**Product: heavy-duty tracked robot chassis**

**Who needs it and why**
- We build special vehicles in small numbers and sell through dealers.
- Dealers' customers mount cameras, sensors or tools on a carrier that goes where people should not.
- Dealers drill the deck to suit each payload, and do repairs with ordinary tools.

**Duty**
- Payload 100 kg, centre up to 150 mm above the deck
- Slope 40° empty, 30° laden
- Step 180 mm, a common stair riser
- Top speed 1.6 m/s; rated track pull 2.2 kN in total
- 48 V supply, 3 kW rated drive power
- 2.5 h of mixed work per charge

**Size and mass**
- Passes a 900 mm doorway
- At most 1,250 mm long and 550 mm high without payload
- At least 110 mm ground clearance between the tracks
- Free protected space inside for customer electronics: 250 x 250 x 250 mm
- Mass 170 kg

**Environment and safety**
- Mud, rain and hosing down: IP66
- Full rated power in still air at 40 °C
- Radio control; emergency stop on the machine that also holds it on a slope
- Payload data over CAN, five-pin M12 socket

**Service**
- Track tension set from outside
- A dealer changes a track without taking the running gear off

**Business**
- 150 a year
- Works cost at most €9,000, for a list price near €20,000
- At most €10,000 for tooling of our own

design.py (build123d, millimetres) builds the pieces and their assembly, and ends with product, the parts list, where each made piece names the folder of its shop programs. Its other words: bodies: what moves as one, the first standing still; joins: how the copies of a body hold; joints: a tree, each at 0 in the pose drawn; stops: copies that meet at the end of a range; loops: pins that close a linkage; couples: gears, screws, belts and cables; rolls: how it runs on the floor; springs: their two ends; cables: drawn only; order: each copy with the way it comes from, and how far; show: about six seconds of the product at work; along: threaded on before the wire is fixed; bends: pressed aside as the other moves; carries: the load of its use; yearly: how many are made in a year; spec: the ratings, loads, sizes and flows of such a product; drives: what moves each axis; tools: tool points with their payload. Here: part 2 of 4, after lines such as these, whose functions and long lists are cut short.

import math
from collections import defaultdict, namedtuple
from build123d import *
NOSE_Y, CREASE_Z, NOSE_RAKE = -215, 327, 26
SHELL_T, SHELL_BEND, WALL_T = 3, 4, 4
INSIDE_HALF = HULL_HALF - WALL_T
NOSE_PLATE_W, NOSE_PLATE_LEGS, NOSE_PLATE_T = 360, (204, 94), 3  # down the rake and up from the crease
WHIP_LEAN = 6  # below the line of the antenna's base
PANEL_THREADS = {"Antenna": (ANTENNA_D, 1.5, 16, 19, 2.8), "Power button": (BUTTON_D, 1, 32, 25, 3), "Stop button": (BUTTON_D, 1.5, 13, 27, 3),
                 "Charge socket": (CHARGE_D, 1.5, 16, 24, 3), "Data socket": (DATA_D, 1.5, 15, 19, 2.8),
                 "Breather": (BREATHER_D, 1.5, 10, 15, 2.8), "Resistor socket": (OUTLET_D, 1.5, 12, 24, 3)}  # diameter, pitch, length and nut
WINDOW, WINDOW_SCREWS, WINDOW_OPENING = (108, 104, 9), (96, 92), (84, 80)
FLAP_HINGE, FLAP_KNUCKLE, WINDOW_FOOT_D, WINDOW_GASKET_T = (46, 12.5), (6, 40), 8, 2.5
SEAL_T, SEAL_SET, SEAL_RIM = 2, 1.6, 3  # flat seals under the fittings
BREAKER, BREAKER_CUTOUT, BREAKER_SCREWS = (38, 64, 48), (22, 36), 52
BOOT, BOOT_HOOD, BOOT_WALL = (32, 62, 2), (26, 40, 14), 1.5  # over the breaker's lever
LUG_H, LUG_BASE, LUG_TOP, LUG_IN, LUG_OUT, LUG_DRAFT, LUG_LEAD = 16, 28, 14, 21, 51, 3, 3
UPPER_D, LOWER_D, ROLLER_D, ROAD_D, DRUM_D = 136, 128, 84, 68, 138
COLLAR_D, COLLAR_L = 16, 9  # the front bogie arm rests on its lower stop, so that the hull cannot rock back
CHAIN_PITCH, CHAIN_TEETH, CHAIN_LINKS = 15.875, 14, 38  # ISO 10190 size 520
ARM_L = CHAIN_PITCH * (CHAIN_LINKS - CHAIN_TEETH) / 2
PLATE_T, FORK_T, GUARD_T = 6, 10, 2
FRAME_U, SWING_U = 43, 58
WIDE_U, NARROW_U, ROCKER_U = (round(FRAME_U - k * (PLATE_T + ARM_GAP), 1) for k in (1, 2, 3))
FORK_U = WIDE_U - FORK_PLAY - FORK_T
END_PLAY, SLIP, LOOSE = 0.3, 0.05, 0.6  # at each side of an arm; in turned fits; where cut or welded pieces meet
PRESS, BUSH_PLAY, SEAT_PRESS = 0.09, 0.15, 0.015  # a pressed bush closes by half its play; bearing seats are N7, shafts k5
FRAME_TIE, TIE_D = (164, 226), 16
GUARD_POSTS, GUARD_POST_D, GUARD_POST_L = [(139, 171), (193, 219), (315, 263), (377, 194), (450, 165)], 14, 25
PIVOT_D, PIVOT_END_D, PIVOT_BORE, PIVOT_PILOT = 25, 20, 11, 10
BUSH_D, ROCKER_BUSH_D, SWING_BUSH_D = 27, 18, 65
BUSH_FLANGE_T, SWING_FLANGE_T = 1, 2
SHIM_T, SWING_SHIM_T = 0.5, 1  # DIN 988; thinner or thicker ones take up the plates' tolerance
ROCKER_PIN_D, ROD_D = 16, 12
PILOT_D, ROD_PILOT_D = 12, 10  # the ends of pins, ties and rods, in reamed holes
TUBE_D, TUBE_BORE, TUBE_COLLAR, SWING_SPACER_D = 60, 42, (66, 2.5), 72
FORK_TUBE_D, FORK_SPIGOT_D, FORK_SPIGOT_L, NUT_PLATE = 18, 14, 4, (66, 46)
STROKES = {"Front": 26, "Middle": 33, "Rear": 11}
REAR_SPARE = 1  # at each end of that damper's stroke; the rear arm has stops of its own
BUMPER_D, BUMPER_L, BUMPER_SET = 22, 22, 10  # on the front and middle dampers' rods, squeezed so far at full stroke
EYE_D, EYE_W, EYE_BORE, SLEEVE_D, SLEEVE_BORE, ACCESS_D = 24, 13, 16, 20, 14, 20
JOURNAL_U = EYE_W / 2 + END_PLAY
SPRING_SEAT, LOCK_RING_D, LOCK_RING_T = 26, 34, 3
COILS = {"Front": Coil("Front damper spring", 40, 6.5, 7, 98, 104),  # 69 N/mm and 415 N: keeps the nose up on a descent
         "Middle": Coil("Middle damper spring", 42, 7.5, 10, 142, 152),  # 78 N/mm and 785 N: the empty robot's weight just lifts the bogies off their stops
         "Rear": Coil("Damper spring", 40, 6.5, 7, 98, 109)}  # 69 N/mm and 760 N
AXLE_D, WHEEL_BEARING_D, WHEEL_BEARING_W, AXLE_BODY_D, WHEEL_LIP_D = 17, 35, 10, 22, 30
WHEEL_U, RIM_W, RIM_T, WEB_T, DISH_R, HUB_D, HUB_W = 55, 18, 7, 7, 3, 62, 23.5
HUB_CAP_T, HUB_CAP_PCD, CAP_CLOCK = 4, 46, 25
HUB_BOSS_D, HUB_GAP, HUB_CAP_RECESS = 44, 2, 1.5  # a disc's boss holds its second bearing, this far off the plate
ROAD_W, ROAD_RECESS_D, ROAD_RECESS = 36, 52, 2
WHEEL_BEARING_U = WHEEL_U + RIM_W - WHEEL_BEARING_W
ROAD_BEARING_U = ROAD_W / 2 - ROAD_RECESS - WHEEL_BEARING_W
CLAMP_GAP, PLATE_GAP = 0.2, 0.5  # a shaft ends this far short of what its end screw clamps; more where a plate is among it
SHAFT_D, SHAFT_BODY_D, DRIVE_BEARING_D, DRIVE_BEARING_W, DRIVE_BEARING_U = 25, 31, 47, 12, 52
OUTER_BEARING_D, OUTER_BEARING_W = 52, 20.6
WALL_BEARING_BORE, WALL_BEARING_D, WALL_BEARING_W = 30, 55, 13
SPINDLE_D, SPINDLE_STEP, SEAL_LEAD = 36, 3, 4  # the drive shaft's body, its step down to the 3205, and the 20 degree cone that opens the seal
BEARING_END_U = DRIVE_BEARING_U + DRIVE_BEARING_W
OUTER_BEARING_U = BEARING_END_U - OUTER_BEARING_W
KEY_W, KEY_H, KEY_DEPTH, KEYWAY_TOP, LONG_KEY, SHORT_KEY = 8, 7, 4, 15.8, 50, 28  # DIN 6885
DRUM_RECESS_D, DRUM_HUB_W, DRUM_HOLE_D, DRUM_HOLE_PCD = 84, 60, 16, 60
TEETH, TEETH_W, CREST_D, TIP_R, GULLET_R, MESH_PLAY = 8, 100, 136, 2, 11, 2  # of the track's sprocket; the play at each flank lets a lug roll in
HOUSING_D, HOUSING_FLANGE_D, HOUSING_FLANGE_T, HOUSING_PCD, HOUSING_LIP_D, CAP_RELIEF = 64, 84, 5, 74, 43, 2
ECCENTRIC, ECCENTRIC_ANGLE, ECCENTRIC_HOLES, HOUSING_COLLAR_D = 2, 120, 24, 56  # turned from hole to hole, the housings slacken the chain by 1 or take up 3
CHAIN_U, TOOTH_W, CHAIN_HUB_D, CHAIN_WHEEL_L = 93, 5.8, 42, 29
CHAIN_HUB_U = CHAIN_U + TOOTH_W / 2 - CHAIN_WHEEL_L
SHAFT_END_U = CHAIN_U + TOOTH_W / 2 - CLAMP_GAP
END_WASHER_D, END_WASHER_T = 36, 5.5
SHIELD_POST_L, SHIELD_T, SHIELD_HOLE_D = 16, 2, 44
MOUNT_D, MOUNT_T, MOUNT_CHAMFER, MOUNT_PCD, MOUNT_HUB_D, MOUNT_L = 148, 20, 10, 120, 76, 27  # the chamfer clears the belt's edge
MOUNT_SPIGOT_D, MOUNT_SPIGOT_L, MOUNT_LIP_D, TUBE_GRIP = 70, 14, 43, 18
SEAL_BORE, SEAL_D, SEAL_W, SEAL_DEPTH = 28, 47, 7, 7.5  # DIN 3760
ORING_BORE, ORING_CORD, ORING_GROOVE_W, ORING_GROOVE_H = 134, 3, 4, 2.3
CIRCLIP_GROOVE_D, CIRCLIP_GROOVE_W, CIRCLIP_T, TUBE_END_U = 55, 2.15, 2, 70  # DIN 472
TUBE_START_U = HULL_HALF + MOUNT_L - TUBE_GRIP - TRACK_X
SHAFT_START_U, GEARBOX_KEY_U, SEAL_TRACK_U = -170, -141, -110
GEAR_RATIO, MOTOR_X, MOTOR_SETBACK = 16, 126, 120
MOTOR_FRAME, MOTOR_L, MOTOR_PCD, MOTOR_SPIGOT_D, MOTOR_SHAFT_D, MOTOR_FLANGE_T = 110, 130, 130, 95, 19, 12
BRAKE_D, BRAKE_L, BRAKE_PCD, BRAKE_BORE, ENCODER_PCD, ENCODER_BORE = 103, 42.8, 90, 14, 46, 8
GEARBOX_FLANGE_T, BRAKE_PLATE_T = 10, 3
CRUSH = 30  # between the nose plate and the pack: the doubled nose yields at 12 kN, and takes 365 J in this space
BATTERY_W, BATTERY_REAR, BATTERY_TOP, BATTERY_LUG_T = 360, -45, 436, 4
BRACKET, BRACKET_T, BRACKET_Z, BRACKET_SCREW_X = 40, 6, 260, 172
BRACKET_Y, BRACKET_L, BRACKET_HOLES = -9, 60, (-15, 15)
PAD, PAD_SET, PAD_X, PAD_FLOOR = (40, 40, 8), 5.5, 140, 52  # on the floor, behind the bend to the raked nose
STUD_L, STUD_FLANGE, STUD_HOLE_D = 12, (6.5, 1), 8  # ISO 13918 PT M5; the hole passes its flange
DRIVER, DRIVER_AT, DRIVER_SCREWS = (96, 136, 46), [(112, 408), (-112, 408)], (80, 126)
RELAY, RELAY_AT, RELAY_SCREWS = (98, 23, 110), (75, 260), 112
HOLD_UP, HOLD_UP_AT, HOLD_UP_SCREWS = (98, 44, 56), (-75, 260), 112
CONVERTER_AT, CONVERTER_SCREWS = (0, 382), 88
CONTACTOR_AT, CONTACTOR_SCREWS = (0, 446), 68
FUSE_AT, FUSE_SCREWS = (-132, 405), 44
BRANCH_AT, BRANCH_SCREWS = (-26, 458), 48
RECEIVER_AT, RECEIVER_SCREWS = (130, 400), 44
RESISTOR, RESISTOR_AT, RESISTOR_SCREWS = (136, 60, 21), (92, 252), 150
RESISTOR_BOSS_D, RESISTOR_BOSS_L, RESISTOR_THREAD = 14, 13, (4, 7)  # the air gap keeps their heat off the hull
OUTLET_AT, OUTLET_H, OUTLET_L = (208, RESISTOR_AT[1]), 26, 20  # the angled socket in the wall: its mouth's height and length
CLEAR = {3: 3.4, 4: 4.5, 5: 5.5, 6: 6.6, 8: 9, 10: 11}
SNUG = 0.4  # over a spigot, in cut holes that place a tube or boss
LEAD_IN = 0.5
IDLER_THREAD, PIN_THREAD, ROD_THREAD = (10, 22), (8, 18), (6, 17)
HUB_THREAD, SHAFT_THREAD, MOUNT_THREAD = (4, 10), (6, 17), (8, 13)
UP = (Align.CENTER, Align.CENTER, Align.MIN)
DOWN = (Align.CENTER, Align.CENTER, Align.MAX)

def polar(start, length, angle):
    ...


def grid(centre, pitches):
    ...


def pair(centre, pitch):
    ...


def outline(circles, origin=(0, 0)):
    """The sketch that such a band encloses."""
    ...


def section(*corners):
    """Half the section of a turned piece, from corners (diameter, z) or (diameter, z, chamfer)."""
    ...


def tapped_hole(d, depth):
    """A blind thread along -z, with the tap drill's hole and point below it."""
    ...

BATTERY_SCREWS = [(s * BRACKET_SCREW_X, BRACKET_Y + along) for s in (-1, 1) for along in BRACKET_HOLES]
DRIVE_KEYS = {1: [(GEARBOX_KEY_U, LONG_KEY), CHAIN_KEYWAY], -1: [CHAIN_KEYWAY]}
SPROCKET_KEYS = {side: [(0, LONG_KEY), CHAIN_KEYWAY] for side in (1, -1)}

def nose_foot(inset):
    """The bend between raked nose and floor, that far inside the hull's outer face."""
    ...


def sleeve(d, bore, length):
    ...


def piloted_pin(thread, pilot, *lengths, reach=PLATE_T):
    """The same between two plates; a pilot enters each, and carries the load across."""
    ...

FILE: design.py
def idler_disc(d, plate, dished=True):
    """One of a pair that runs outside the lugs, on two spaced bearings; z = 0 is its inner face, and its boss reaches toward the plate at that u."""
    seat, boss, outer = WHEEL_BEARING_D - SEAT_PRESS, plate + HUB_GAP - WHEEL_U, WHEEL_BEARING_U - WHEEL_U
    inner = boss + WHEEL_BEARING_W
    with BuildPart() as disc:
        revolve(section((seat, boss, LEAD_IN), (HUB_BOSS_D, boss, LEAD_IN), (HUB_BOSS_D, 0), (d, 0, 1.5), (d, RIM_W, 1.5), (HUB_D, RIM_W), (HUB_D, HUB_W, LEAD_IN),
                        (seat, HUB_W, LEAD_IN), (seat, outer), (WHEEL_LIP_D, outer), (WHEEL_LIP_D, inner), (seat, inner)), axis=Axis.Z)
        if dished:
            with BuildSketch(Plane.XY.offset(WEB_T)):
                Circle(d / 2 - RIM_T)
                Circle(HUB_D / 2, mode=Mode.SUBTRACT)
            extrude(amount=RIM_W - WEB_T, mode=Mode.SUBTRACT)
            fillet(disc.edges().filter_by(GeomType.CIRCLE).filter_by_position(Axis.Z, WEB_T - 0.1, WEB_T + 0.1), DISH_R)
        with Locations((0, 0, HUB_W)), PolarLocations(HUB_CAP_PCD / 2, 4, 45):
            add(tapped_hole(*HUB_THREAD), mode=Mode.SUBTRACT)
    return disc.part


def make_upper_idler():
    return idler_disc(UPPER_D, FORK_U + FORK_T)


def make_lower_idler():
    return idler_disc(LOWER_D, WIDE_U + PLATE_T)


def make_top_roller():
    return idler_disc(ROLLER_D, FRAME_U + PLATE_T, dished=False)


def make_hub_cap():
    """Its spigot holds the bearing's outer ring in the disc."""
    spigot, d = HUB_W - RIM_W, WHEEL_BEARING_D - 3 * SLIP
    with BuildPart() as cap:
        revolve(section((0, HUB_CAP_RECESS), (WHEEL_LIP_D, HUB_CAP_RECESS), (WHEEL_LIP_D, -spigot), (d, -spigot, LEAD_IN), (d, 0), (HUB_D, 0), (HUB_D, HUB_CAP_T, 1),
                        (0, HUB_CAP_T)), axis=Axis.Z)
        with Locations((0, 0, HUB_CAP_T)), PolarLocations(HUB_CAP_PCD / 2, 4, 45):
            CounterSinkHole(CLEAR[4] / 2, 1.12 * 4, counter_sink_angle=90)  # ISO 10642
    return cap.part


def make_road_wheel():
    half, face, seat = ROAD_W / 2, ROAD_W / 2 - ROAD_RECESS, WHEEL_BEARING_D - SEAT_PRESS
    side = [(ROAD_D, half, 2), (ROAD_RECESS_D, half, 1), (ROAD_RECESS_D, face), (seat, face, LEAD_IN), (seat, ROAD_BEARING_U), (WHEEL_LIP_D, ROAD_BEARING_U)]
    with BuildPart() as wheel:
        revolve(section(*side, *[(d, -z, *edge) for d, z, *edge in side[::-1]]), axis=Axis.Z)
    return wheel.part


def make_front_rocker_pin():
    return piloted_pin(PIN_THREAD, PILOT_D, (ROCKER_PIN_D - SLIP, -WIDE_U, WIDE_U))


def make_rear_rocker_pin():
    return piloted_pin(PIN_THREAD, PILOT_D, (ROCKER_PIN_D - SLIP, -NARROW_U, NARROW_U))


def make_rocker_spacer():
    return sleeve(AXLE_BODY_D, ROCKER_PIN_D, WIDE_U - NARROW_U)


def make_stop_collar():
    return sleeve(COLLAR_D, PILOT_D, COLLAR_L)


def make_front_stop_rod():
    return piloted_pin(ROD_THREAD, ROD_PILOT_D, (ROD_D, -WIDE_U, WIDE_U))


def make_rear_stop_rod():
    return piloted_pin(ROD_THREAD, ROD_PILOT_D, (ROD_D, -NARROW_U, NARROW_U))


def make_frame_tie():
    return piloted_pin(PIN_THREAD, PILOT_D, (TIE_D, -FRAME_U, FRAME_U))


def make_arm_tie():
    return piloted_pin(PIN_THREAD, PILOT_D, (TIE_D, -SWING_U, SWING_U))


def make_fork_tube():
    """Keeps the fork's plates apart under the clamping bolts"""
    side = [(FORK_TUBE_D, FORK_U), (FORK_SPIGOT_D, FORK_U), (FORK_SPIGOT_D, FORK_U + FORK_SPIGOT_L, LEAD_IN), (CLEAR[10], FORK_U + FORK_SPIGOT_L)]
    with BuildPart() as tube:
        revolve(section(*side, *[(d, -z, *edge) for d, z, *edge in side[::-1]]), axis=Axis.Z)
    return tube.part


def damper_pin(half, reach=PLATE_T):
    """In one piece from plate to plate. The eye turns between its collar and a sleeve, which the end screw clamps to the journal."""
    return piloted_pin(PIN_THREAD, PILOT_D, (SLEEVE_D, -half, -JOURNAL_U), (EYE_BORE - SLIP, -JOURNAL_U, JOURNAL_U), (SLEEVE_BORE - SLIP, JOURNAL_U, half - CLAMP_GAP), reach=reach)


def make_eye_pin():
    return damper_pin(NARROW_U)


def make_carrier_pin():
    return damper_pin(WIDE_U)


def make_bogie_pin():
    """Its long pilots carry the stop collars."""
    return damper_pin(WIDE_U, PLATE_T + COLLAR_L)


def make_frame_pin():
    return damper_pin(FRAME_U)


def make_swing_pin():
    return damper_pin(SWING_U)


def eye_sleeve(half):
    return sleeve(SLEEVE_D, SLEEVE_BORE, half - JOURNAL_U)


def make_eye_spacer():
    return eye_sleeve(NARROW_U)


def make_wide_sleeve():
    return eye_sleeve(WIDE_U)


def make_frame_sleeve():
    return eye_sleeve(FRAME_U)


def make_swing_sleeve():
    return eye_sleeve(SWING_U)


def coil_spring(coil):
    with BuildPart() as spring:
        with BuildSketch():
            Circle(coil.d / 2)
            Circle(coil.d / 2 - coil.wire, mode=Mode.SUBTRACT)
        extrude(amount=coil.fitted)
    return spring.part


def make_damper_spring():
    return coil_spring(COILS["Rear"])


def make_front_damper_spring():
    return coil_spring(COILS["Front"])


def make_middle_damper_spring():
    return coil_spring(COILS["Middle"])


# ---------------------------------------------------------------- final drive

def keyseats(keys, side):
    """DIN 6885 keyways on the +x or -x side of a shaft: (middle, length)."""
    with BuildSketch(Plane.YZ.offset(side * (SHAFT_D / 2 - KEY_DEPTH)), mode=Mode.PRIVATE) as seats:
        for middle, length in keys:
            with Locations((0, middle)):
                SlotOverall(length, KEY_W, rotation=90)
    return seats.sketch


def keyed_shaft(start, steps, keys):
    """A shaft along u, with the corners of its steps between two keyed ends; the chain wheel is screwed to the outer one."""
    with BuildPart() as shaft:
        revolve(section((0, start), (SHAFT_D, start, 1.5), *steps, (SHAFT_D, SHAFT_END_U, LEAD_IN), (0, SHAFT_END_U)), axis=Axis.Z)
        for side, seats in keys.items():
            extrude(keyseats(seats, side), amount=side * KEY_H, mode=Mode.SUBTRACT)
        with Locations((0, 0, SHAFT_END_U)):
            add(tapped_hole(*SHAFT_THREAD), mode=Mode.SUBTRACT)
    return shaft.part


def make_drive_shaft():
    """Gearbox seat, seal track and bearing seat rise in steps: the bearing passes the track freely, and the seal the keyway."""
    seat, step = TUBE_START_U - WALL_BEARING_W, OUTER_BEARING_U - SPINDLE_STEP
    steps = [(SHAFT_D, SEAL_TRACK_U - SEAL_LEAD), (SEAL_BORE, SEAL_TRACK_U), (SEAL_BORE, seat - 1), (WALL_BEARING_BORE, seat), (WALL_BEARING_BORE, TUBE_START_U),
             (SPINDLE_D, TUBE_START_U, LEAD_IN), (SPINDLE_D, step, LEAD_IN), (SHAFT_BODY_D, step), (SHAFT_BODY_D, OUTER_BEARING_U, LEAD_IN), (SHAFT_D, OUTER_BEARING_U)]
    return keyed_shaft(SHAFT_START_U, steps, DRIVE_KEYS)


def make_sprocket_shaft():
    low, high = -DRIVE_BEARING_U, -DRUM_HUB_W / 2
    return keyed_shaft(-BEARING_END_U, [(SHAFT_D, low), (SHAFT_BODY_D, low, LEAD_IN), (SHAFT_BODY_D, high, LEAD_IN), (SHAFT_D, high)], SPROCKET_KEYS)


def sprocket_teeth():
    """The two corners of each crest and the gullet after it, as circles for an outline. The flanks lie parallel to a seated lug's, and bear on it up to a few mm from its root."""
    flank, tip = math.atan((LUG_BASE - LUG_TOP) / 2 / LUG_H), CREST_D / 2 - TIP_R
    offset = DRUM_D / 2 * math.sin(flank) - LUG_BASE / 2 * math.cos(flank) - MESH_PLAY  # of a flank's line from the axis
    gullet = (GULLET_R + offset) / math.sin(flank)
    corner = 180 / TEETH - math.degrees(flank - math.asin((offset - TIP_R) / tip))
    return [(*polar((0, 0), radius, 360 * k / TEETH + angle), r)
            for k in range(TEETH) for radius, angle, r in ((tip, -corner, TIP_R), (tip, corner, TIP_R), (gullet, 180 / TEETH, -GULLET_R))]


def sprocket_blank():
    rim, hub, end, teeth = ROAD_W / 2, DRUM_HUB_W / 2, TEETH_W / 2, CREST_D + 0.6
    side = [(DRUM_D, rim, LEAD_IN), (teeth, rim), (teeth, end), (DRUM_RECESS_D, end, 1), (DRUM_RECESS_D, hub), (SHAFT_D, hub, LEAD_IN)]
    with BuildPart() as blank:
        revolve(section(*side, *[(d, -z, *edge) for d, z, *edge in side[::-1]]), axis=Axis.Z)
    return blank.part

def make_sprocket_drum():
    """Its rim runs between the lugs, and a row of teeth on each side pushes them."""
    with BuildPart() as drum:
        add(sprocket_blank())
        for side in (-1, 1):
            with BuildSketch(Plane.XY.offset(side * ROAD_W / 2)):
                Circle(DRUM_D / 2)
                add(outline(sprocket_teeth()), mode=Mode.SUBTRACT)
            extrude(amount=side * (TEETH_W - ROAD_W) / 2, mode=Mode.SUBTRACT)
        with PolarLocations(DRUM_HOLE_PCD / 2, TEETH, 180 / TEETH):
            Hole(DRUM_HOLE_D / 2)
        Box(2 * KEYWAY_TOP, KEY_W, DRUM_HUB_W, mode=Mode.SUBTRACT)
    return drum.part


def make_drum_sleeve():
    return sleeve(SHAFT_BODY_D, SHAFT_D + 2 * SLIP, OUTER_BEARING_U - DRUM_HUB_W / 2)


def make_chain_wheel_sleeve():
    return sleeve(SHAFT_BODY_D, SHAFT_D + 2 * SLIP, CHAIN_HUB_U - BEARING_END_U)


def make_end_washer():
    with BuildPart() as washer:
        revolve(section((0, 0), (END_WASHER_D, 0, 0.3), (END_WASHER_D, END_WASHER_T, 1), (0, END_WASHER_T)), axis=Axis.Z)
        with Locations((0, 0, END_WASHER_T)):
            CounterSinkHole(CLEAR[6] / 2, 1.12 * 6, counter_sink_angle=90)  # ISO 10642
    return washer.part


def housing_blank(width, collar=0):
    """The outside of a housing for a bearing of that width; the swing plate's outer face is z = 0."""
    d = HOUSING_D - SLIP
    top = [(HOUSING_COLLAR_D, HOUSING_FLANGE_T), (HOUSING_COLLAR_D, collar, LEAD_IN), (0, collar)] if collar else [(0, HOUSING_FLANGE_T)]
    with BuildPart() as blank:
        revolve(section((0, -width), (d, -width, LEAD_IN), (d, 0), (HOUSING_FLANGE_D, 0), (HOUSING_FLANGE_D, HOUSING_FLANGE_T, 1), *top), axis=Axis.Z)
    return blank.part


def housing_bore(d, width, top):
    """A bearing's seat and the narrower bore above it, about their own axis."""
    seat = d - SEAT_PRESS
    with BuildPart() as bore:
        revolve(section((0, -width), (seat + 2 * LEAD_IN, -width), (seat, LEAD_IN - width), (seat, 0), (HOUSING_LIP_D, 0), (HOUSING_LIP_D, top), (0, top)), axis=Axis.Z)
    return bore.part


def sprocket_housing(blank, bore):
    """An eccentric in a swing plate: its bearing lies off centre, toward +x."""
    with BuildPart() as housing:
        add(blank)
        with Locations((ECCENTRIC, 0, 0)):
            add(bore, mode=Mode.SUBTRACT)
        with PolarLocations(HOUSING_PCD / 2, 4, 45):
            Hole(CLEAR[5] / 2)
    return housing.part


def outer_housing():
    """Its collar ends in the chain shield, with the chain wheel's hub running close inside."""
    collar = SHIELD_POST_L + SHIELD_T
    return housing_blank(OUTER_BEARING_W, collar), housing_bore(OUTER_BEARING_D, OUTER_BEARING_W, collar)


def inner_housing():
    return housing_blank(DRIVE_BEARING_W), housing_bore(DRIVE_BEARING_D, DRIVE_BEARING_W, CAP_RELIEF)


def make_bearing_housing():
    return sprocket_housing(*outer_housing())


def make_bearing_cap():
    return sprocket_housing(*inner_housing())


def drive_mount_blank():
    spigot, tube = MOUNT_SPIGOT_D - SLIP, MOUNT_L - TUBE_GRIP
    bearing, seal = tube - WALL_BEARING_W, SEAL_DEPTH - MOUNT_SPIGOT_L
    with BuildPart() as mount:
        revolve(section((SEAL_D, -MOUNT_SPIGOT_L, LEAD_IN), (spigot, -MOUNT_SPIGOT_L, 1), (spigot, 0), (MOUNT_D, 0, LEAD_IN), (MOUNT_D, MOUNT_T, MOUNT_CHAMFER),
                        (MOUNT_HUB_D, MOUNT_T), (MOUNT_HUB_D, MOUNT_L, 1), (TUBE_D, MOUNT_L, LEAD_IN), (TUBE_D, tube), (WALL_BEARING_D, tube, LEAD_IN),
                        (WALL_BEARING_D, bearing), (MOUNT_LIP_D, bearing), (MOUNT_LIP_D, seal), (SEAL_D, seal)), axis=Axis.Z)
    return mount.part


def make_drive_mount():
    """Bolts to the wall at z = 0 and centres the gearbox; holds seal, inner bearing and drive tube"""
    with BuildPart() as mount:
        add(drive_mount_blank())
        with BuildSketch():
            Circle(ORING_BORE / 2 + ORING_GROOVE_W)
            Circle(ORING_BORE / 2, mode=Mode.SUBTRACT)
        extrude(amount=ORING_GROOVE_H, mode=Mode.SUBTRACT)
        with Locations(Rot(180, 0, 0)), PolarLocations(MOUNT_PCD / 2, 4, 45):
            add(tapped_hole(*MOUNT_THREAD), mode=Mode.SUBTRACT)
    return mount.part


def make_drive_tube():
    """Crosses the module along u: the swing arm turns on it, and the drive shaft inside it. Behind the arm, its collar keeps it in the mount."""
    grip, run = TUBE_D + PRESS, TUBE_D - BUSH_PLAY
    (collar, width), back = TUBE_COLLAR, TUBE_START_U + TUBE_GRIP + END_PLAY
    with BuildPart() as tube:
        revolve(section((TUBE_BORE, TUBE_START_U), (grip, TUBE_START_U, 1), (grip, back), (collar, back), (collar, back + width), (run, back + width), (run, TUBE_END_U, 1),
                        (OUTER_BEARING_D, TUBE_END_U, LEAD_IN), (OUTER_BEARING_D, OUTER_BEARING_U), (TUBE_BORE, OUTER_BEARING_U)), axis=Axis.Z)
        with Locations((0, 0, BEARING_END_U)):
            Cylinder(CIRCLIP_GROOVE_D / 2, CIRCLIP_GROOVE_W, align=UP, mode=Mode.SUBTRACT)
    return tube.part


# ---------------------------------------------------------------- standard parts

# Head diameter, head height and key, by thread
HEADS = {"Socket screw": ("ISO4762", {3: (5.5, 3, 2.5), 4: (7, 4, 3), 5: (8.5, 5, 4), 6: (10, 6, 5), 8: (13, 8, 6), 10: (16, 10, 8)}),
         "Button screw": ("ISO7380", {4: (7.6, 2.2, 2.5), 5: (9.5, 2.75, 3), 6: (10.5, 3.3, 4)}),
         "Countersunk screw": ("ISO10642", {4: (8.96, 2.48, 2.5), 6: (13.44, 3.72, 4)})}
FLANGED_HEADS = {6: (10.5, 3.3, 4, 13.6, 1.2), 8: (14, 4.4, 5, 17.8, 1.5), 10: (17.5, 5.5, 6, 21.9, 2)}  # ISO 7380-2, with the flange's diameter and thickness
HEXAGON_HEADS = {5: (8, 3.5), 10: (16, 6.4)}  # across flats and height
LID_SCREW_L, LID_SCREW_HEAD, WASHER_T = 22, (14, 4), 2
BUSHES = {"Pivot bush": (PIVOT_D, BUSH_D, 7, 32, BUSH_FLANGE_T), "Rocker bush": (ROCKER_PIN_D, ROCKER_BUSH_D, 12, 24, BUSH_FLANGE_T),
          "Swing bush": (TUBE_D, SWING_BUSH_D, 7, 73, SWING_FLANGE_T)}  # bore, diameter, length and flange
SHIMS = {ROCKER_PIN_D: (22, SHIM_T), PIVOT_D: (35, SHIM_T), TUBE_D: (75, SWING_SHIM_T)}


def hexagon(across_flats, low, high):
    with BuildPart(mode=Mode.PRIVATE) as prism:
        with BuildSketch(Plane.XY.offset(low)):
            RegularPolygon(across_flats / 2, 6, major_radius=False)
        extrude(amount=high - low)
    return prism.part


def dome_head(d, height, crown):
    with BuildPart(mode=Mode.PRIVATE) as head:
        with BuildSketch(Plane.XZ):
            with BuildLine():
                Polyline((crown / 2, height), (0, height), (0, 0), (d / 2, 0), (d / 2, 0.15 * height))
                SagittaArc((crown / 2, height), (d / 2, 0.15 * height), 0.13 * height)
            make_face()
        revolve(axis=Axis.Z)
    return head.part


def make_screw(kind, d, length):
    head, height, key = HEADS[kind][1][d]
    with BuildPart() as screw:
        revolve(section((0, 0), (d, 0), (d, -length, 0.4), (0, -length)), axis=Axis.Z)
        if kind == "Socket screw":
            revolve(section((0, 0), (head, 0), (head, height, 0.09 * d), (0, height)), axis=Axis.Z)
        elif kind == "Button screw":
            add(dome_head(head, height, 1.25 * key))
        else:
            revolve(section((0, 0), (head, 0), (d, -height), (0, -height)), axis=Axis.Z)
        top = 0 if kind == "Countersunk screw" else height
        add(hexagon(key, top - 0.6 * height, top), mode=Mode.SUBTRACT)
    return screw.part


def make_flanged_screw(d, length):
    head, height, key, flange, rim = FLANGED_HEADS[d]
    with BuildPart() as screw:
        revolve(section((0, rim), (flange, rim, 0.4), (flange, 0), (d, 0), (d, -length, 0.4), (0, -length)), axis=Axis.Z)
        with Locations((0, 0, rim)):
            add(dome_head(head, height - rim, 1.25 * key))
        add(hexagon(key, 0.4 * height, height), mode=Mode.SUBTRACT)
    return screw.part


def make_lid_screw():
    with BuildPart() as screw:
        revolve(section((0, 0), (6, 0), (6, -LID_SCREW_L, 0.5), (0, -LID_SCREW_L)), axis=Axis.Z)
        add(dome_head(*LID_SCREW_HEAD, 3))
        with Locations((0, 0, LID_SCREW_HEAD[1])):
            Box(LID_SCREW_HEAD[0], 1.6, 3.6, mode=Mode.SUBTRACT)
    return screw.part


def make_cap_nut(d, across_flats):
    with BuildPart() as nut:
        add(hexagon(across_flats, 0, 0.8 * d))
        Cylinder(0.475 * across_flats, 2 * d, align=UP)
        fillet(nut.edges().sort_by(Axis.Z)[-1], 0.45 * across_flats)
        Cylinder(d / 2, 1.2 * d, align=UP, mode=Mode.SUBTRACT)
    return nut.part


def make_hexagon_screw(d, length):
    across_flats, height = HEXAGON_HEADS[d]
    with BuildPart() as bolt:
        add(hexagon(across_flats, 0, height))
        revolve(section((0, 0), (d, 0), (d, -length, 0.6), (0, -length)), axis=Axis.Z)
    return bolt.part


def make_ring(d, bore, width):
    """A washer, or one ring of a bearing."""
    with BuildPart() as ring:
        with BuildSketch():
            Circle(d / 2)
            Circle(bore / 2, mode=Mode.SUBTRACT)
        extrude(amount=width)
    return ring.part


def make_shim(bore):
    d, thickness = SHIMS[bore]
    return make_ring(d, bore, thickness)


def make_post(length, stud):
    """Male-female hexagon standoff M6."""
    with BuildPart() as post:
        add(hexagon(10, 0, length))
        Cylinder(3, stud, align=DOWN)
        with Locations((0, 0, length)):
            Cylinder(3, 12, align=DOWN, mode=Mode.SUBTRACT)
    return post.part


def make_guard_post():
    """Round male-female standoff M6, with spanner flats at its foot."""
    with BuildPart() as post:
        revolve(section((0, -PLATE_T), (6, -PLATE_T), (6, 0), (GUARD_POST_D, 0), (GUARD_POST_D, GUARD_POST_L, LEAD_IN), (6, GUARD_POST_L), (6, GUARD_POST_L - 12),
                        (0, GUARD_POST_L - 12)), axis=Axis.Z)
        with GridLocations(GUARD_POST_D, 0, 2, 1):
            Box(2, GUARD_POST_D, 7, align=UP, mode=Mode.SUBTRACT)
    return post.part


def make_clinch_nut(d, shank_d, body_d, height):
    with BuildPart() as nut:
        revolve(section((d, -0.9), (shank_d, -0.9), (shank_d, 0), (body_d, 0), (body_d, height), (d, height)), axis=Axis.Z)
    return nut.part


def make_weld_stud():
    """Its flange lies on the sheet, z = 0."""
    flange_d, flange_t = STUD_FLANGE
    with BuildPart() as stud:
        revolve(section((0, 0), (flange_d, 0), (flange_d, flange_t, 0.25), (5, flange_t), (5, STUD_L, LEAD_IN), (0, STUD_L)), axis=Axis.Z)
    return stud.part


def make_flange_nut():
    """DIN 6923 M5."""
    with BuildPart() as nut:
        add(hexagon(8, 0, 5))
        revolve(section((0, 0), (11.8, 0), (11.8, 1), (7.5, 1.9), (0, 1.9)), axis=Axis.Z)
        Hole(2.5)
    return nut.part


def make_bush(bore, d, length, flange_d, flange_t):
    """Self-lubricating. It is pressed into a plate whose face is z = 0; the flange lies above and takes the thrust."""
    with BuildPart() as bush:
        revolve(section((bore, flange_t, 0.3), (flange_d, flange_t), (flange_d, 0), (d, 0), (d, flange_t - length, 0.3), (bore, flange_t - length)), axis=Axis.Z)
    return bush.part


def make_key(length, shape):
    """DIN 6885, round-ended (A) or square-ended (B); lies along x on z = 0."""
    with BuildPart() as key:
        with BuildSketch():
            shape(length, KEY_W)
        extrude(amount=KEY_H)
        chamfer(key.faces().sort_by(Axis.Z)[0].edges() + key.faces().sort_by(Axis.Z)[-1].edges(), 0.3)
    return key.part


def make_circlip():
    outer = CIRCLIP_GROOVE_D / 2
    with BuildPart() as ring:
        with BuildSketch():
            Circle(outer)
            with Locations((0, -0.9)):
                Circle(outer - 3.8, mode=Mode.SUBTRACT)
            with Locations((-6.3, -22.6), (6.3, -22.6)):
                Circle(2.7)
                Circle(1.25, mode=Mode.SUBTRACT)
            Rectangle(7.6, 2 * outer, align=(Align.CENTER, Align.MAX), mode=Mode.SUBTRACT)
        extrude(amount=CIRCLIP_T)
    return ring.part


def make_shaft_seal():
    """Air side on z = 0, with a dust lip and a sprung main lip."""
    case, spring, neck = SEAL_D - 4, SEAL_BORE + 4.5, SEAL_BORE + 3
    with BuildPart() as seal:
        revolve(section((neck, 0), (SEAL_D, 0, 0.5), (SEAL_D, SEAL_W, 0.5), (case, SEAL_W), (case, 2), (spring, 2), (spring, 6.6), (neck, 6.6), (SEAL_BORE, 5.2), (SEAL_BORE, 4.9),
                        (neck, 2), (SEAL_BORE, 0.7), (SEAL_BORE, 0.3)), axis=Axis.Z)
    return seal.part


def make_oring():
    with BuildPart() as ring:
        Torus((ORING_BORE + ORING_CORD) / 2, ORING_CORD / 2)
    return ring.part


def make_eye_bolt():
    """DIN 580 M10."""
    with BuildPart() as bolt:
        revolve(section((0, -17), (10, -17, 0.9), (10, 0), (25, 0), (25, 3.6), (24.5, 3.6), (5.6, 8), (0, 8)), axis=Axis.Z)
        with Locations(Location((0, 0, 22.5), (90, 0, 0))):
            Torus(17.5, 5)
    return bolt.part


# ---------------------------------------------------------------- chain drive

CHAIN_ROLLER, CHAIN_INSIDE, CHAIN_W, CHAIN_H, CHAIN_PIN, CHAIN_PLATE, CHAIN_SEAL = 10.16, 6.35, 18.7, 15, 5.3, 2, 1.2
CHAIN_R = CHAIN_PITCH / 2 / math.sin(math.pi / CHAIN_TEETH)


def make_chain_wheel():
    """Teeth about z = 0 with a gap on +y, hub along +z, and two keyways."""
    tips, seat = CHAIN_R + 3, 0.51 * CHAIN_ROLLER
    with BuildPart() as wheel:
        with BuildSketch(Plane.XY.offset(-TOOTH_W / 2)):
            Circle(tips)
            with PolarLocations(CHAIN_R, CHAIN_TEETH, 90):
                Circle(seat, mode=Mode.SUBTRACT)
                Polygon((-1.9, -4.8), (4.8, -7.6), (4.8, 7.6), (-1.9, 4.8), align=None, mode=Mode.SUBTRACT)
        extrude(amount=TOOTH_W)
        with Locations((0, 0, -TOOTH_W / 2)):
            Cylinder(CHAIN_HUB_D / 2, CHAIN_WHEEL_L, align=UP)
        Hole(SHAFT_D / 2)
        Box(2 * KEYWAY_TOP, KEY_W, 3 * CHAIN_WHEEL_L, mode=Mode.SUBTRACT)
    return wheel.part


def make_chain():
    """A closed loop round wheels at the origin and at x = ARM_L; rings between its plates keep the grease in the joints."""
    run, wrap = round(ARM_L / CHAIN_PITCH), CHAIN_TEETH // 2
    half = [(k * CHAIN_PITCH, CHAIN_R) for k in range(run)] + [polar((ARM_L, 0), CHAIN_R, 90 - k * 360 / CHAIN_TEETH) for k in range(wrap)]
    pins = half + [(ARM_L - x, -y) for x, y in half]
    links = [Location(((a[0] + b[0]) / 2, (a[1] + b[1]) / 2), math.degrees(math.atan2(b[1] - a[1], b[0] - a[0]))) for a, b in zip(pins, pins[1:] + pins[:1])]
    with BuildPart() as chain:
        for places, inside in ((links[::2], CHAIN_INSIDE), (links[1::2], CHAIN_INSIDE + 2 * (CHAIN_PLATE + CHAIN_SEAL))):
            with BuildSketch(Plane.XY.offset(inside / 2), Plane.XY.offset(-inside / 2 - CHAIN_PLATE)):
                with Locations(*places):
                    SlotCenterToCenter(CHAIN_PITCH, CHAIN_H)
            extrude(amount=CHAIN_PLATE)
        with Locations(*pins):
            Cylinder(CHAIN_ROLLER / 2, CHAIN_INSIDE)
            Cylinder(CHAIN_PIN / 2, CHAIN_W)
    return chain.part


# ---------------------------------------------------------------- coil-over dampers, along z from the body's eye

DAMPER_TUBE_D, PISTON_D, PISTON_ROD_D, RETAINER_D, RETAINER_T = 26, 20, 10, 42, 5
TUBE_ENDS = {"Front": 84, "Middle": 98, "Rear": 84}


def damper_eye(z):
    with BuildPart(mode=Mode.PRIVATE) as eye:
        with Locations(Location((0, 0, z), (90, 0, 0))):
            Cylinder(EYE_D / 2, EYE_W)
            Cylinder(EYE_BORE / 2, EYE_W, mode=Mode.SUBTRACT)
    return eye.part


def make_damper_body(kind):
    """A notched seat and its lock ring set the spring's preload."""
    end, seat = TUBE_ENDS[kind], SPRING_SEAT - RETAINER_T
    with BuildPart() as body:
        revolve(section((0, 9), (EYE_W - 1, 9), (EYE_W - 1, 11), (DAMPER_TUBE_D, 16), (DAMPER_TUBE_D, seat - LOCK_RING_T), (LOCK_RING_D, seat - LOCK_RING_T, 0.5), (LOCK_RING_D, seat),
                        (RETAINER_D, seat, 1), (RETAINER_D, SPRING_SEAT), (DAMPER_TUBE_D, SPRING_SEAT), (DAMPER_TUBE_D, end, 1), (PISTON_ROD_D + 0.1, end),
                        (PISTON_ROD_D + 0.1, end - 10), (PISTON_D + 0.1, end - 10), (PISTON_D + 0.1, SPRING_SEAT + 10), (0, SPRING_SEAT + 10)), axis=Axis.Z)
        with Locations((0, 0, seat)), PolarLocations(RETAINER_D / 2, 6):
            Box(4, 5, RETAINER_T, align=UP, mode=Mode.SUBTRACT)
        add(damper_eye(0))
    return body.part


def rod_collar(kind):
    """Where the collar on a damper's rod begins; the bump stop lies against it."""
    return TUBE_ENDS[kind] + STROKES[kind] + (REAR_SPARE if kind == "Rear" else BUMPER_L - BUMPER_SET)


def make_damper_rod(length, kind):
    """Its piston stops the rebound."""
    piston, collar, seat = TUBE_ENDS[kind] - 10 - REAR_SPARE * (kind == "Rear"), rod_collar(kind), SPRING_SEAT + COILS[kind].fitted
    with BuildPart() as rod:
        revolve(section((0, piston - 10), (PISTON_D, piston - 10), (PISTON_D, piston), (PISTON_ROD_D, piston), (PISTON_ROD_D, collar), (EYE_D, collar), (EYE_D, seat - 1),
                        (PISTON_ROD_D, seat - 1), (PISTON_ROD_D, seat + RETAINER_T), (EYE_D, seat + RETAINER_T), (EYE_D, length - 16),
                        (EYE_W - 1, length - 11), (EYE_W - 1, length - 9), (0, length - 9)), axis=Axis.Z)
        add(damper_eye(length))
    return rod.part


def make_bumper():
    """Tapered toward the damper's body, so that it sets in softly; z = 0 lies on the rod's collar."""
    with BuildPart() as bumper:
        revolve(section((PISTON_ROD_D, 0), (BUMPER_D, 0, 1), (BUMPER_D, -BUMPER_L / 2), (BUMPER_D - 5, -BUMPER_L), (PISTON_ROD_D, -BUMPER_L)), axis=Axis.Z)
    return bumper.part


def make_spring_retainer():
    with BuildPart() as retainer:
        revolve(section((0, 0), (RETAINER_D, 0), (RETAINER_D, RETAINER_T, 2), (0, RETAINER_T)), axis=Axis.Z)
        with BuildSketch():
            with Locations((RETAINER_D / 2, 0)):
                SlotCenterToCenter(RETAINER_D, PISTON_ROD_D + 0.1)
        extrude(amount=RETAINER_T, mode=Mode.SUBTRACT)
    return retainer.part


# ---------------------------------------------------------------- geared motors

INPUT_Z = MOTOR_X - INSIDE_HALF  # the gearbox has its wall face on z = 0 and its input toward -x
MOTOR_SHAFT_L, MOTOR_KEY_W, MOTOR_KEY_TOP, BRAKE_KEY_W, BRAKE_KEY_TOP = 40, 6, 12, 5, 9
POWER_SOCKET, HALL_SOCKET = (-55, 26), (-100, 14)  # z and diameter, on the +x side
ELBOW_H, ELBOW_L = 19, 26  # the power socket is angled toward the gearbox
SOCKET_H = 14


def along_input(part):
    """A piece drawn along z from the motor's face, laid on the gearbox's input axis."""
    return Location((-MOTOR_SETBACK, 0, INPUT_Z), (0, 90, 0)) * part


def make_gearbox_case():
    with BuildPart(mode=Mode.PRIVATE) as stage:
        with BuildSketch():
            RectangleRounded(MOTOR_FRAME, MOTOR_FRAME, 8)
        extrude(amount=MOTOR_FLANGE_T)
        revolve(section((0, 0), (92, 0), (92, 68, 3), (68, 68), (68, MOTOR_SETBACK), (0, MOTOR_SETBACK)), axis=Axis.Z)
        with PolarLocations(MOTOR_PCD / 2, 4, 45):
            Hole(4)  # M8
    with BuildPart() as case:
        with BuildSketch():
            RectangleRounded(108, 108, 10)
            with PolarLocations(MOUNT_PCD / 2, 4, 45):
                Circle(CLEAR[8] / 2, mode=Mode.SUBTRACT)
        extrude(amount=-GEARBOX_FLANGE_T)
        revolve(section((0, 0), (100, 0), (100, -106, 5), (60, -106), (60, -112, 1), (0, -112)), axis=Axis.Z)
        add(along_input(stage.part))
        revolve(section((0, 0), (MOUNT_SPIGOT_D, 0), (MOUNT_SPIGOT_D, -15), (40.1, -15), (40.1, -26), (86, -26), (86, -95), (40.1, -95), (40.1, -104), (0, -104)), axis=Axis.Z, mode=Mode.SUBTRACT)
        add(along_input(revolve(section((0, 0), (MOTOR_SPIGOT_D, 0), (MOTOR_SPIGOT_D, 4), (36.1, 4), (36.1, 30), (72, 30), (72, 60), (36.1, 60), (36.1, 78), (56, 78), (56, 97), (0, 97)), axis=Axis.Z, mode=Mode.PRIVATE)), mode=Mode.SUBTRACT)
    return case.part


def make_gearbox_output():
    """Hollow keyed shaft with its crown wheel."""
    with BuildPart() as hub:
        revolve(section((SHAFT_D, -16, LEAD_IN), (40, -16), (40, -26.2), (84, -26.2), (84, -38.5), (40, -38.5), (40, -103.8), (SHAFT_D, -103.8)), axis=Axis.Z)
        Box(KEYWAY_TOP, KEY_W, 104, align=(Align.MIN, Align.CENTER, Align.MAX), mode=Mode.SUBTRACT)
    return hub.part


def make_gearbox_input():
    """Hub, planet carrier and bevel pinion as one."""
    with BuildPart() as hub:
        revolve(section((MOTOR_SHAFT_D, 5), (36, 5), (36, 30.2), (70, 30.2), (70, 59.8), (36, 59.8), (36, 78.2), (52, 78.2), (52, 93), (0, 93), (0, MOTOR_SHAFT_L + 2), (MOTOR_SHAFT_D, MOTOR_SHAFT_L + 2)), axis=Axis.Z)
        Box(MOTOR_KEY_TOP + 0.3, MOTOR_KEY_W, MOTOR_SHAFT_L + 2, align=(Align.MIN, Align.CENTER, Align.MIN), mode=Mode.SUBTRACT)
    return hub.part


def make_motor_case():
    """Flange face on z = 0, shaft toward +z."""
    with BuildPart() as case:
        with BuildSketch():
            RectangleRounded(MOTOR_FRAME, MOTOR_FRAME, 8)
            with PolarLocations(MOTOR_PCD / 2, 4, 45):
                Circle(CLEAR[8] / 2, mode=Mode.SUBTRACT)
        extrude(amount=-MOTOR_FLANGE_T)
        with BuildSketch() as frame:
            Rectangle(MOTOR_FRAME, MOTOR_FRAME)
            chamfer(frame.vertices(), 30)
        extrude(amount=-MOTOR_L)
        Cylinder((MOTOR_SPIGOT_D - SLIP) / 2, 3, align=UP)
        with Locations(Location((MOTOR_FRAME / 2, 0, HALL_SOCKET[0]), (0, 90, 0))):
            Cylinder(HALL_SOCKET[1] / 2, SOCKET_H, align=UP)
        z, d = POWER_SOCKET
        with Locations((MOTOR_FRAME / 2, 0, z)):
            Box(ELBOW_H + d / 2 + 1, d + 2, d + 2, align=(Align.MIN, Align.CENTER, Align.CENTER))
            with Locations((ELBOW_H, 0, 0)):
                Cylinder(d / 2, ELBOW_L, align=UP)
        revolve(section((0, 3), (20.1, 3), (20.1, -20), (61, -20), (61, 20 - MOTOR_L), (20.1, 20 - MOTOR_L), (20.1, -MOTOR_L), (0, -MOTOR_L)), axis=Axis.Z, mode=Mode.SUBTRACT)
        with Locations((0, 0, -MOTOR_L)), PolarLocations(BRAKE_PCD / 2, 3, 60):
            Cylinder(2.5, 12, align=UP, mode=Mode.SUBTRACT)  # M5
    return case.part


def make_motor_rotor():
    """With the keys for gearbox and brake as delivered."""
    brake, end = -MOTOR_L - BRAKE_PLATE_T - 21, -MOTOR_L - BRAKE_PLATE_T - BRAKE_L - 14
    with BuildPart() as rotor:
        revolve(section((0, MOTOR_SHAFT_L), (MOTOR_SHAFT_D, MOTOR_SHAFT_L, 1), (MOTOR_SHAFT_D, 3), (20, 3), (20, -20.2), (60, -20.2), (60, 20.2 - MOTOR_L), (20, 20.2 - MOTOR_L),
                        (20, -MOTOR_L), (BRAKE_BORE, -MOTOR_L), (BRAKE_BORE, brake), (ENCODER_BORE, brake), (ENCODER_BORE, end, LEAD_IN), (0, end)), axis=Axis.Z)
        for width, top, low, length in ((MOTOR_KEY_W, MOTOR_KEY_TOP, 8, 28), (BRAKE_KEY_W, BRAKE_KEY_TOP, brake + 3, 16)):
            with Locations((0, 0, low)):
                Box(top, width, length, align=(Align.MIN, Align.CENTER, Align.MIN))
    return rotor.part


def make_brake_plate():
    """The brake's own hardened friction plate, between the lining and the motor's aluminium end."""
    with BuildPart() as plate:
        add(make_ring(BRAKE_D, 31, BRAKE_PLATE_T))
        with PolarLocations(BRAKE_PCD / 2, 3, 60):
            Hole(2.65)
    return plate.part


def make_brake_body():
    """Coil and armature on three sleeves; z = 0 is the friction plate's face. Two screws, reached from the free bay, release it for towing."""
    with BuildPart() as body:
        revolve(section((31, 7.2), (BRAKE_D, 7.2), (BRAKE_D, BRAKE_L, 1), (31, BRAKE_L)), axis=Axis.Z)
        with PolarLocations(BRAKE_PCD / 2, 3, 60):
            Cylinder(4.5, 8, align=UP)
            Hole(2.65)
        with Locations((0, 0, BRAKE_L)), PolarLocations(ENCODER_PCD / 2, 2, 90):
            Cylinder(1.5, 8, align=DOWN, mode=Mode.SUBTRACT)  # M3
        with Locations((0, 0, BRAKE_L)), PolarLocations(BRAKE_PCD / 2, 2, 90):
            add(hexagon(10, 0, 4))  # release screws
        with Locations((BRAKE_D / 2, 0, 26)):
            Box(12, 10, 8)  # socket
    return body.part


def make_brake_disc():
    with BuildPart() as disc:
        revolve(section((BRAKE_BORE, 0), (22, 0), (22, 0.1), (79, 0.1), (79, 7.1), (30, 7.1), (30, 20), (BRAKE_BORE, 20)), axis=Axis.Z)
        Box(BRAKE_KEY_TOP + 0.3, BRAKE_KEY_W, 20, align=(Align.MIN, Align.CENTER, Align.MIN), mode=Mode.SUBTRACT)
    return disc.part


def make_encoder_case():
    with BuildPart() as case:
        with BuildSketch():
            SlotCenterToCenter(ENCODER_PCD, 10, rotation=90)
            with PolarLocations(ENCODER_PCD / 2, 2, 90):
                Circle(CLEAR[3] / 2, mode=Mode.SUBTRACT)
        extrude(amount=3)
        Cylinder(19, 18, align=UP)
        with Locations((22, 0, 11)):
            Box(12, 14, 8)  # socket
        revolve(section((0, 0), (12.1, 0), (12.1, 6), (31, 6), (31, 8), (12.1, 8), (12.1, 15), (0, 15)), axis=Axis.Z, mode=Mode.SUBTRACT)
    return case.part


def make_encoder_disc():
    with BuildPart() as disc:
        revolve(section((ENCODER_BORE, 1), (12, 1), (12, 6.2), (30, 6.2), (30, 7.8), (12, 7.8), (12, 13), (ENCODER_BORE, 13)), axis=Axis.Z)
    return disc.part


# ---------------------------------------------------------------- electrics

FOOT_T = 5
BATTERY_SOCKETS = {"plus": (-165, 344, 22), "minus": (-165, 372, 22), "charge": (-165, 400, 16), "data": (-165, 424, 12)}  # x, z and diameter, on the rear face
DRIVER_REAR = {"plus": (26, 38, 10), "minus": (26, 12, 10), "motor": (-20, 25, 24)}
DRIVER_FRONT = {"can in": (-36, 34, 10), "can out": (-20, 34, 10), "resistor": (0, 12, 12), "hall": (20, 24, 12), "encoder": (36, 32, 12)}
DRIVER_L = DRIVER[1] - 26
RELAY_PLUGS = {"hold-up": -40, "right": -20, "board": 0, "button": 20, "left": 40}  # x, on the top face
HOLD_UP_PLUGS = {"contact": -20, "out": 20, "in": 40}
TOP_SOCKET_D, TOP_SOCKET_H = 10, 6


def footed_box(size, feet, screws):
    """A case with a foot plate and M4 clearance holes."""
    with BuildPart(mode=Mode.PRIVATE) as case:
        with BuildSketch():
            RectangleRounded(*feet, 3)
            with Locations(*screws):
                Circle(CLEAR[4] / 2, mode=Mode.SUBTRACT)
        extrude(amount=FOOT_T)
        with BuildSketch():
            RectangleRounded(*size[:2], 2)
        extrude(amount=size[2])
    return case.part


def sockets(y, places, height=SOCKET_H, way=0):
    """Round sockets (x, z, diameter) that stand out of a face at y, away from the origin unless a way is given."""
    with BuildPart(mode=Mode.PRIVATE) as row:
        for x, z, d in places:
            with Locations(Location((x, y, z), (-math.copysign(90, way or y), 0, 0))):
                Cylinder(d / 2, height, align=UP)
    return row.part

def make_battery():
    """Its steel case follows the raked nose behind the crush space, on foam pads, and two lugs lie on the walls' brackets."""
    inset, rise = SHELL_T + NOSE_PLATE_T + CRUSH, SHELL_T + PAD_SET
    front, rear, foot = NOSE_Y + inset, BATTERY_REAR, polar(nose_foot(rise), (inset - rise) / math.cos(math.radians(NOSE_RAKE)), 0)
    knee = foot[1] + (foot[0] - front) / math.tan(math.radians(NOSE_RAKE))
    lug_end, lug_z, lug_w = BRACKET_Y + BRACKET_L / 2 - 5, BRACKET_Z + BRACKET_T, 26
    with BuildPart() as pack:
        with BuildSketch(Plane.YZ) as side:
            Polygon((front, BATTERY_TOP), (front, knee), foot, (rear, foot[1]), (rear, BATTERY_TOP), align=None)
            fillet(side.vertices(), 4)
        extrude(amount=BATTERY_W / 2, both=True)
        for s in (-1, 1):
            with Locations((s * (BATTERY_W - lug_w) / 2, rear, lug_z)):
                Box(lug_w, lug_end - rear, BATTERY_LUG_T, align=(Align.CENTER, Align.MIN, Align.MIN))
            with BuildSketch(Plane.YZ.offset(s * (BATTERY_W / 2 - lug_w))):
                Polygon((rear, lug_z + BATTERY_LUG_T), (lug_end, lug_z + BATTERY_LUG_T), (rear, lug_z + lug_end - rear), align=None)
            extrude(amount=s * BATTERY_LUG_T)  # gusset
        with Locations(*[(*p, lug_z) for p in BATTERY_SCREWS]):
            Cylinder(CLEAR[6] / 2, BATTERY_LUG_T, align=UP, mode=Mode.SUBTRACT)
        with Locations(*[(s * 100, (front + rear) / 2, BATTERY_TOP) for s in (-1, 1)]):
            Box(30, 100, 20, align=DOWN, mode=Mode.SUBTRACT)  # grips
        add(sockets(rear, BATTERY_SOCKETS.values(), way=1))
    return pack.part


def make_foam_pad(size):
    with BuildPart() as foam:
        Box(*size, align=UP)
    return foam.part


def make_motor_driver():
    with BuildPart() as driver:
        add(footed_box((DRIVER[0], DRIVER_L, DRIVER[2]), DRIVER[:2], grid((0, 0), DRIVER_SCREWS)))
        with Locations((0, 0, DRIVER[2])), GridLocations(9, 0, 9, 1):
            Box(5, DRIVER_L - 10, 6, align=DOWN, mode=Mode.SUBTRACT)  # fins
        add(sockets(DRIVER_L / 2, DRIVER_REAR.values()))
        add(sockets(-DRIVER_L / 2, DRIVER_FRONT.values(), 4))
    return driver.part


def make_braking_resistor():
    with BuildPart() as resistor:
        add(footed_box(RESISTOR, (RESISTOR_SCREWS + 14, RESISTOR[1]), pair((0, 0), RESISTOR_SCREWS)))
        with Locations((0, 0, RESISTOR[2])), GridLocations(0, 8, 1, 6):
            Box(RESISTOR[0], 4, 3, align=DOWN, mode=Mode.SUBTRACT)  # fins
        with Locations(Location((RESISTOR[0] / 2, 0, OUTLET_H - RESISTOR_BOSS_L), (0, 90, 0))):
            Cylinder(5.5, 2, align=UP)  # the sealed entry of its lead
    return resistor.part


def make_resistor_socket():
    """Angled along the wall, toward -x."""
    with BuildPart() as socket:
        add(panel_part("Resistor socket", 26, (26, 5, 0.5), (20, 5), (20, OUTLET_H + 10, 2), (0, OUTLET_H + 10)))
        with Locations(Location((0, 0, OUTLET_H), (0, -90, 0))):
            Cylinder(8, OUTLET_L, align=UP)
    return socket.part


def plugged_module(size, screws, plugs):
    """Stands on the shelf, with a row of keyed sockets on top."""
    with BuildPart() as module:
        add(footed_box(size, (screws + 12, size[1]), pair((0, 0), screws)))
        with Locations(*[(x, 0, size[2]) for x in plugs.values()]):
            Cylinder(TOP_SOCKET_D / 2, TOP_SOCKET_H, align=UP)
    return module.part


def make_safety_relay():
    return plugged_module(RELAY, RELAY_SCREWS, RELAY_PLUGS)


def make_hold_up_module():
    return plugged_module(HOLD_UP, HOLD_UP_SCREWS, HOLD_UP_PLUGS)


def make_converter():
    with BuildPart() as converter:
        add(footed_box((74, 60, 30), (CONVERTER_SCREWS + 12, 60), pair((0, 0), CONVERTER_SCREWS)))
        with Locations((0, 0, 30)), GridLocations(8, 0, 8, 1):
            Box(4, 60, 6, align=DOWN, mode=Mode.SUBTRACT)  # fins
        add(sockets(-30, [(-28, 14, 8), (28, 14, 8)], 6))
    return converter.part


def make_contactor():
    with BuildPart() as contactor:
        add(footed_box((52, 46, 52), (CONTACTOR_SCREWS + 12, 24), pair((0, 0), CONTACTOR_SCREWS)))
        add(sockets(23, [(-14, 38, 12), (14, 38, 12), (0, 14, 8)], 10))
    return contactor.part


def make_fuse_holder():
    with BuildPart() as holder:
        add(footed_box((30, 70, 26), (FUSE_SCREWS + 12, 14), pair((0, 0), FUSE_SCREWS)))
        for y in (-35, 35):
            add(sockets(y, [(0, 14, 12)], 5))
    return holder.part


def make_branch_fuse():
    with BuildPart() as holder:
        add(footed_box((34, 14, 16), (BRANCH_SCREWS + 12, 14), pair((0, 0), BRANCH_SCREWS)))
        add(sockets(7, [(-10, 9, 7), (10, 9, 7)], 6))
    return holder.part


def make_receiver():
    with BuildPart() as receiver:
        add(footed_box((30, 50, 16), (RECEIVER_SCREWS + 12, 14), pair((0, 0), RECEIVER_SCREWS)))
        for y in (-25, 25):
            add(sockets(y, [(0, 9, 7)], 6))
    return receiver.part


def make_breaker():
    """Hangs behind the tail's sheet, whose inner face is z = 0."""
    with BuildPart() as breaker:
        Box(*BREAKER, align=DOWN)
        Box(BREAKER_CUTOUT[0] - 1, BREAKER_CUTOUT[1] - 1, SHELL_T + 2, align=UP)
        with Locations(Location((0, 2, SHELL_T), (-25, 0, 0))):
            Box(14, 5, 12, align=UP)  # lever
        with GridLocations(0, BREAKER_SCREWS, 1, 2):
            Cylinder(1.5, 8, align=DOWN, mode=Mode.SUBTRACT)  # M3
        with Locations((0, 0, -BREAKER[2])), GridLocations(0, 40, 1, 2):
            Cylinder(6, 10, align=DOWN)  # terminals
    return breaker.part


def make_breaker_boot():
    """Lies on the tail's outer face, z = 0, under the breaker's two screws; a steel frame inside its rim keeps it flat."""
    with BuildPart() as boot:
        with BuildSketch():
            RectangleRounded(*BOOT[:2], 4)
            with GridLocations(0, BREAKER_SCREWS, 1, 2):
                Circle(1.5, mode=Mode.SUBTRACT)
        extrude(amount=BOOT[2])
        Box(*BOOT_HOOD, align=UP)
        fillet(boot.edges().group_by(Axis.Z)[-1], 2)
        Box(BOOT_HOOD[0] - 2 * BOOT_WALL, BOOT_HOOD[1] - 2 * BOOT_WALL, BOOT_HOOD[2] - BOOT_WALL, align=UP, mode=Mode.SUBTRACT)
    return boot.part


def window_outline(z, hole_d):
    with BuildSketch(mode=Mode.PRIVATE) as outline:
        RectangleRounded(*WINDOW[:2], 4)
        RectangleRounded(*WINDOW_OPENING, 3, mode=Mode.SUBTRACT)
        with GridLocations(*WINDOW_SCREWS, 2, 2):
            Circle(hole_d / 2, mode=Mode.SUBTRACT)
    return Pos(0, 0, z) * outline.sketch


def make_window_gasket():
    with BuildPart() as gasket:
        extrude(window_outline(0, WINDOW_FOOT_D + SNUG), amount=WINDOW_GASKET_T)
    return gasket.part


def make_window_frame():
    d, width = FLAP_KNUCKLE
    with BuildPart() as frame:
        extrude(window_outline(SEAL_SET, CLEAR[4]), amount=WINDOW[2] - SEAL_SET)
        with GridLocations(*WINDOW_SCREWS, 2, 2):
            Cylinder(WINDOW_FOOT_D / 2, SEAL_SET, align=UP)  # feet, which limit the gasket's squeeze
            Cylinder(CLEAR[4] / 2, SEAL_SET, align=UP, mode=Mode.SUBTRACT)
        with Locations(*[(s * (width / 2 + 5.2), *FLAP_HINGE) for s in (-1, 1)]):
            Cylinder(d / 2, 10, rotation=(0, 90, 0))
            Box(10, d, FLAP_HINGE[1] - WINDOW[2], align=DOWN)
    return frame.part


def make_window_flap():
    lift = FLAP_HINGE[1] - WINDOW[2]
    with BuildPart() as flap:
        with BuildSketch():
            RectangleRounded(WINDOW_OPENING[0] + 4, WINDOW_OPENING[1] + 4, 5)
        extrude(amount=9)
        with Locations((0, -WINDOW_OPENING[1] / 2 - 3, 0)):
            Box(60, 6, 7, align=UP)  # latch bar
        with Locations((0, FLAP_HINGE[0], lift)):
            Cylinder(FLAP_KNUCKLE[0] / 2, FLAP_KNUCKLE[1], rotation=(0, 90, 0))
            Box(FLAP_KNUCKLE[1], 2 * lift, 9 - lift, align=UP)  # its back lies on the frame when the flap stands open
            Box(FLAP_KNUCKLE[1], 5, 9 - lift, align=(Align.CENTER, Align.MAX, Align.MIN))
        with BuildSketch():
            RectangleRounded(*WINDOW_OPENING, 3)
        extrude(amount=7, mode=Mode.SUBTRACT)
    return flap.part


def make_panel_nut(name):
    d, pitch, _, across_flats, height = PANEL_THREADS[name]
    with BuildPart() as nut:
        revolve(section((d, 0, 0.2 * pitch), (1.16 * across_flats, 0), (1.16 * across_flats, height - 0.052 * across_flats), (0.98 * across_flats, height),
                        (d, height, 0.2 * pitch)), axis=Axis.Z)
        add(hexagon(across_flats, 0, height), mode=Mode.INTERSECT)
    return nut.part


def make_flat_seal(thread):
    return make_ring(thread + 2 * SEAL_RIM, thread + 0.2, SEAL_T)


def panel_part(name, flange_d, *front):
    """The panel's face is z = 0; the flange bears on a flat seal, and a threaded barrel goes through."""
    thread, _, behind, *_ = PANEL_THREADS[name]
    with BuildPart() as part:
        revolve(section((0, -behind), (thread, -behind, LEAD_IN), (thread, SEAL_SET), (flange_d, SEAL_SET), *front), axis=Axis.Z)
    return part.part


def make_antenna():
    with BuildPart(mode=Mode.PRIVATE) as whip:
        revolve(section((0, 0), (20, 0), (20, 24), (14, 28), (12, 62), (4, 66), (4, 94), (11, 98), (11, 152), (3, 156), (3, 218, 1), (0, 218)), axis=Axis.Z)
    with BuildPart() as antenna:
        add(panel_part("Antenna", 38, (38, 5, 1), (28, 5), (28, 42, 2), (0, 42)))
        with Locations(Location((0, 0, 38), (WHIP_LEAN, 0, 0))):
            add(whip.part)
    return antenna.part


def make_breather():
    return panel_part("Breather", 18, (18, 7, 1.5), (0, 7))


def make_power_button():
    return panel_part("Power button", 32, (32, 12, 2), (20.4, 12), (20.4, 8), (0, 8))


def make_power_button_cap():
    with BuildPart() as cap:
        revolve(section((0, 8), (8, 8), (8, 10), (20, 10), (20, 14, 1), (0, 14)), axis=Axis.Z)
    return cap.part


def make_stop_button():
    return panel_part("Stop button", 29.5, (29.5, 11, 1), (18.2, 11), (18.2, 4), (0, 4))


def make_stop_head():
    with BuildPart() as head:
        revolve(section((0, 10), (18, 10), (18, 20), (40, 20, 1.5), (40, 39), (0, 39)), axis=Axis.Z)
        fillet(head.edges().filter_by(GeomType.CIRCLE).sort_by(Axis.Z)[-1], 9.5)
    return head.part


def make_stop_contacts():
    with BuildPart() as contacts:
        with Locations((0, 0, -13)):
            Box(29.5, 29.5, 6, align=DOWN)
            Box(20, 38, 34, align=DOWN)
    return contacts.part


def make_charge_socket():
    return panel_part("Charge socket", 26, (26, 3.5), (20, 3.5), (20, 9, 0.5), (16, 9), (16, 1), (0, 1))


def make_data_socket():
    return panel_part("Data socket", 22, (22, 4, 0.4), (12, 4), (12, -5), (8.4, -5), (8.4, 3), (0, 3))


# ---------------------------------------------------------------- places, bodies and order of assembly

PLACES, BODIES = defaultdict(list), {"hull": []}
JOINS, JOINTS, STOPS, LOOPS, COUPLES, SPRINGS, BENDS, DRIVES = ([] for _ in range(8))
X, Y, Z = Vector(1, 0, 0), Vector(0, 1, 0), Vector(0, 0, 1)


def put(name, place, body="hull"):
    PLACES[name].append(place)
    copy = f"{name}-{len(PLACES[name])}"
    BODIES.setdefault(body, []).append(copy)
    return copy


def outward(place):
    return Plane(place).z_dir
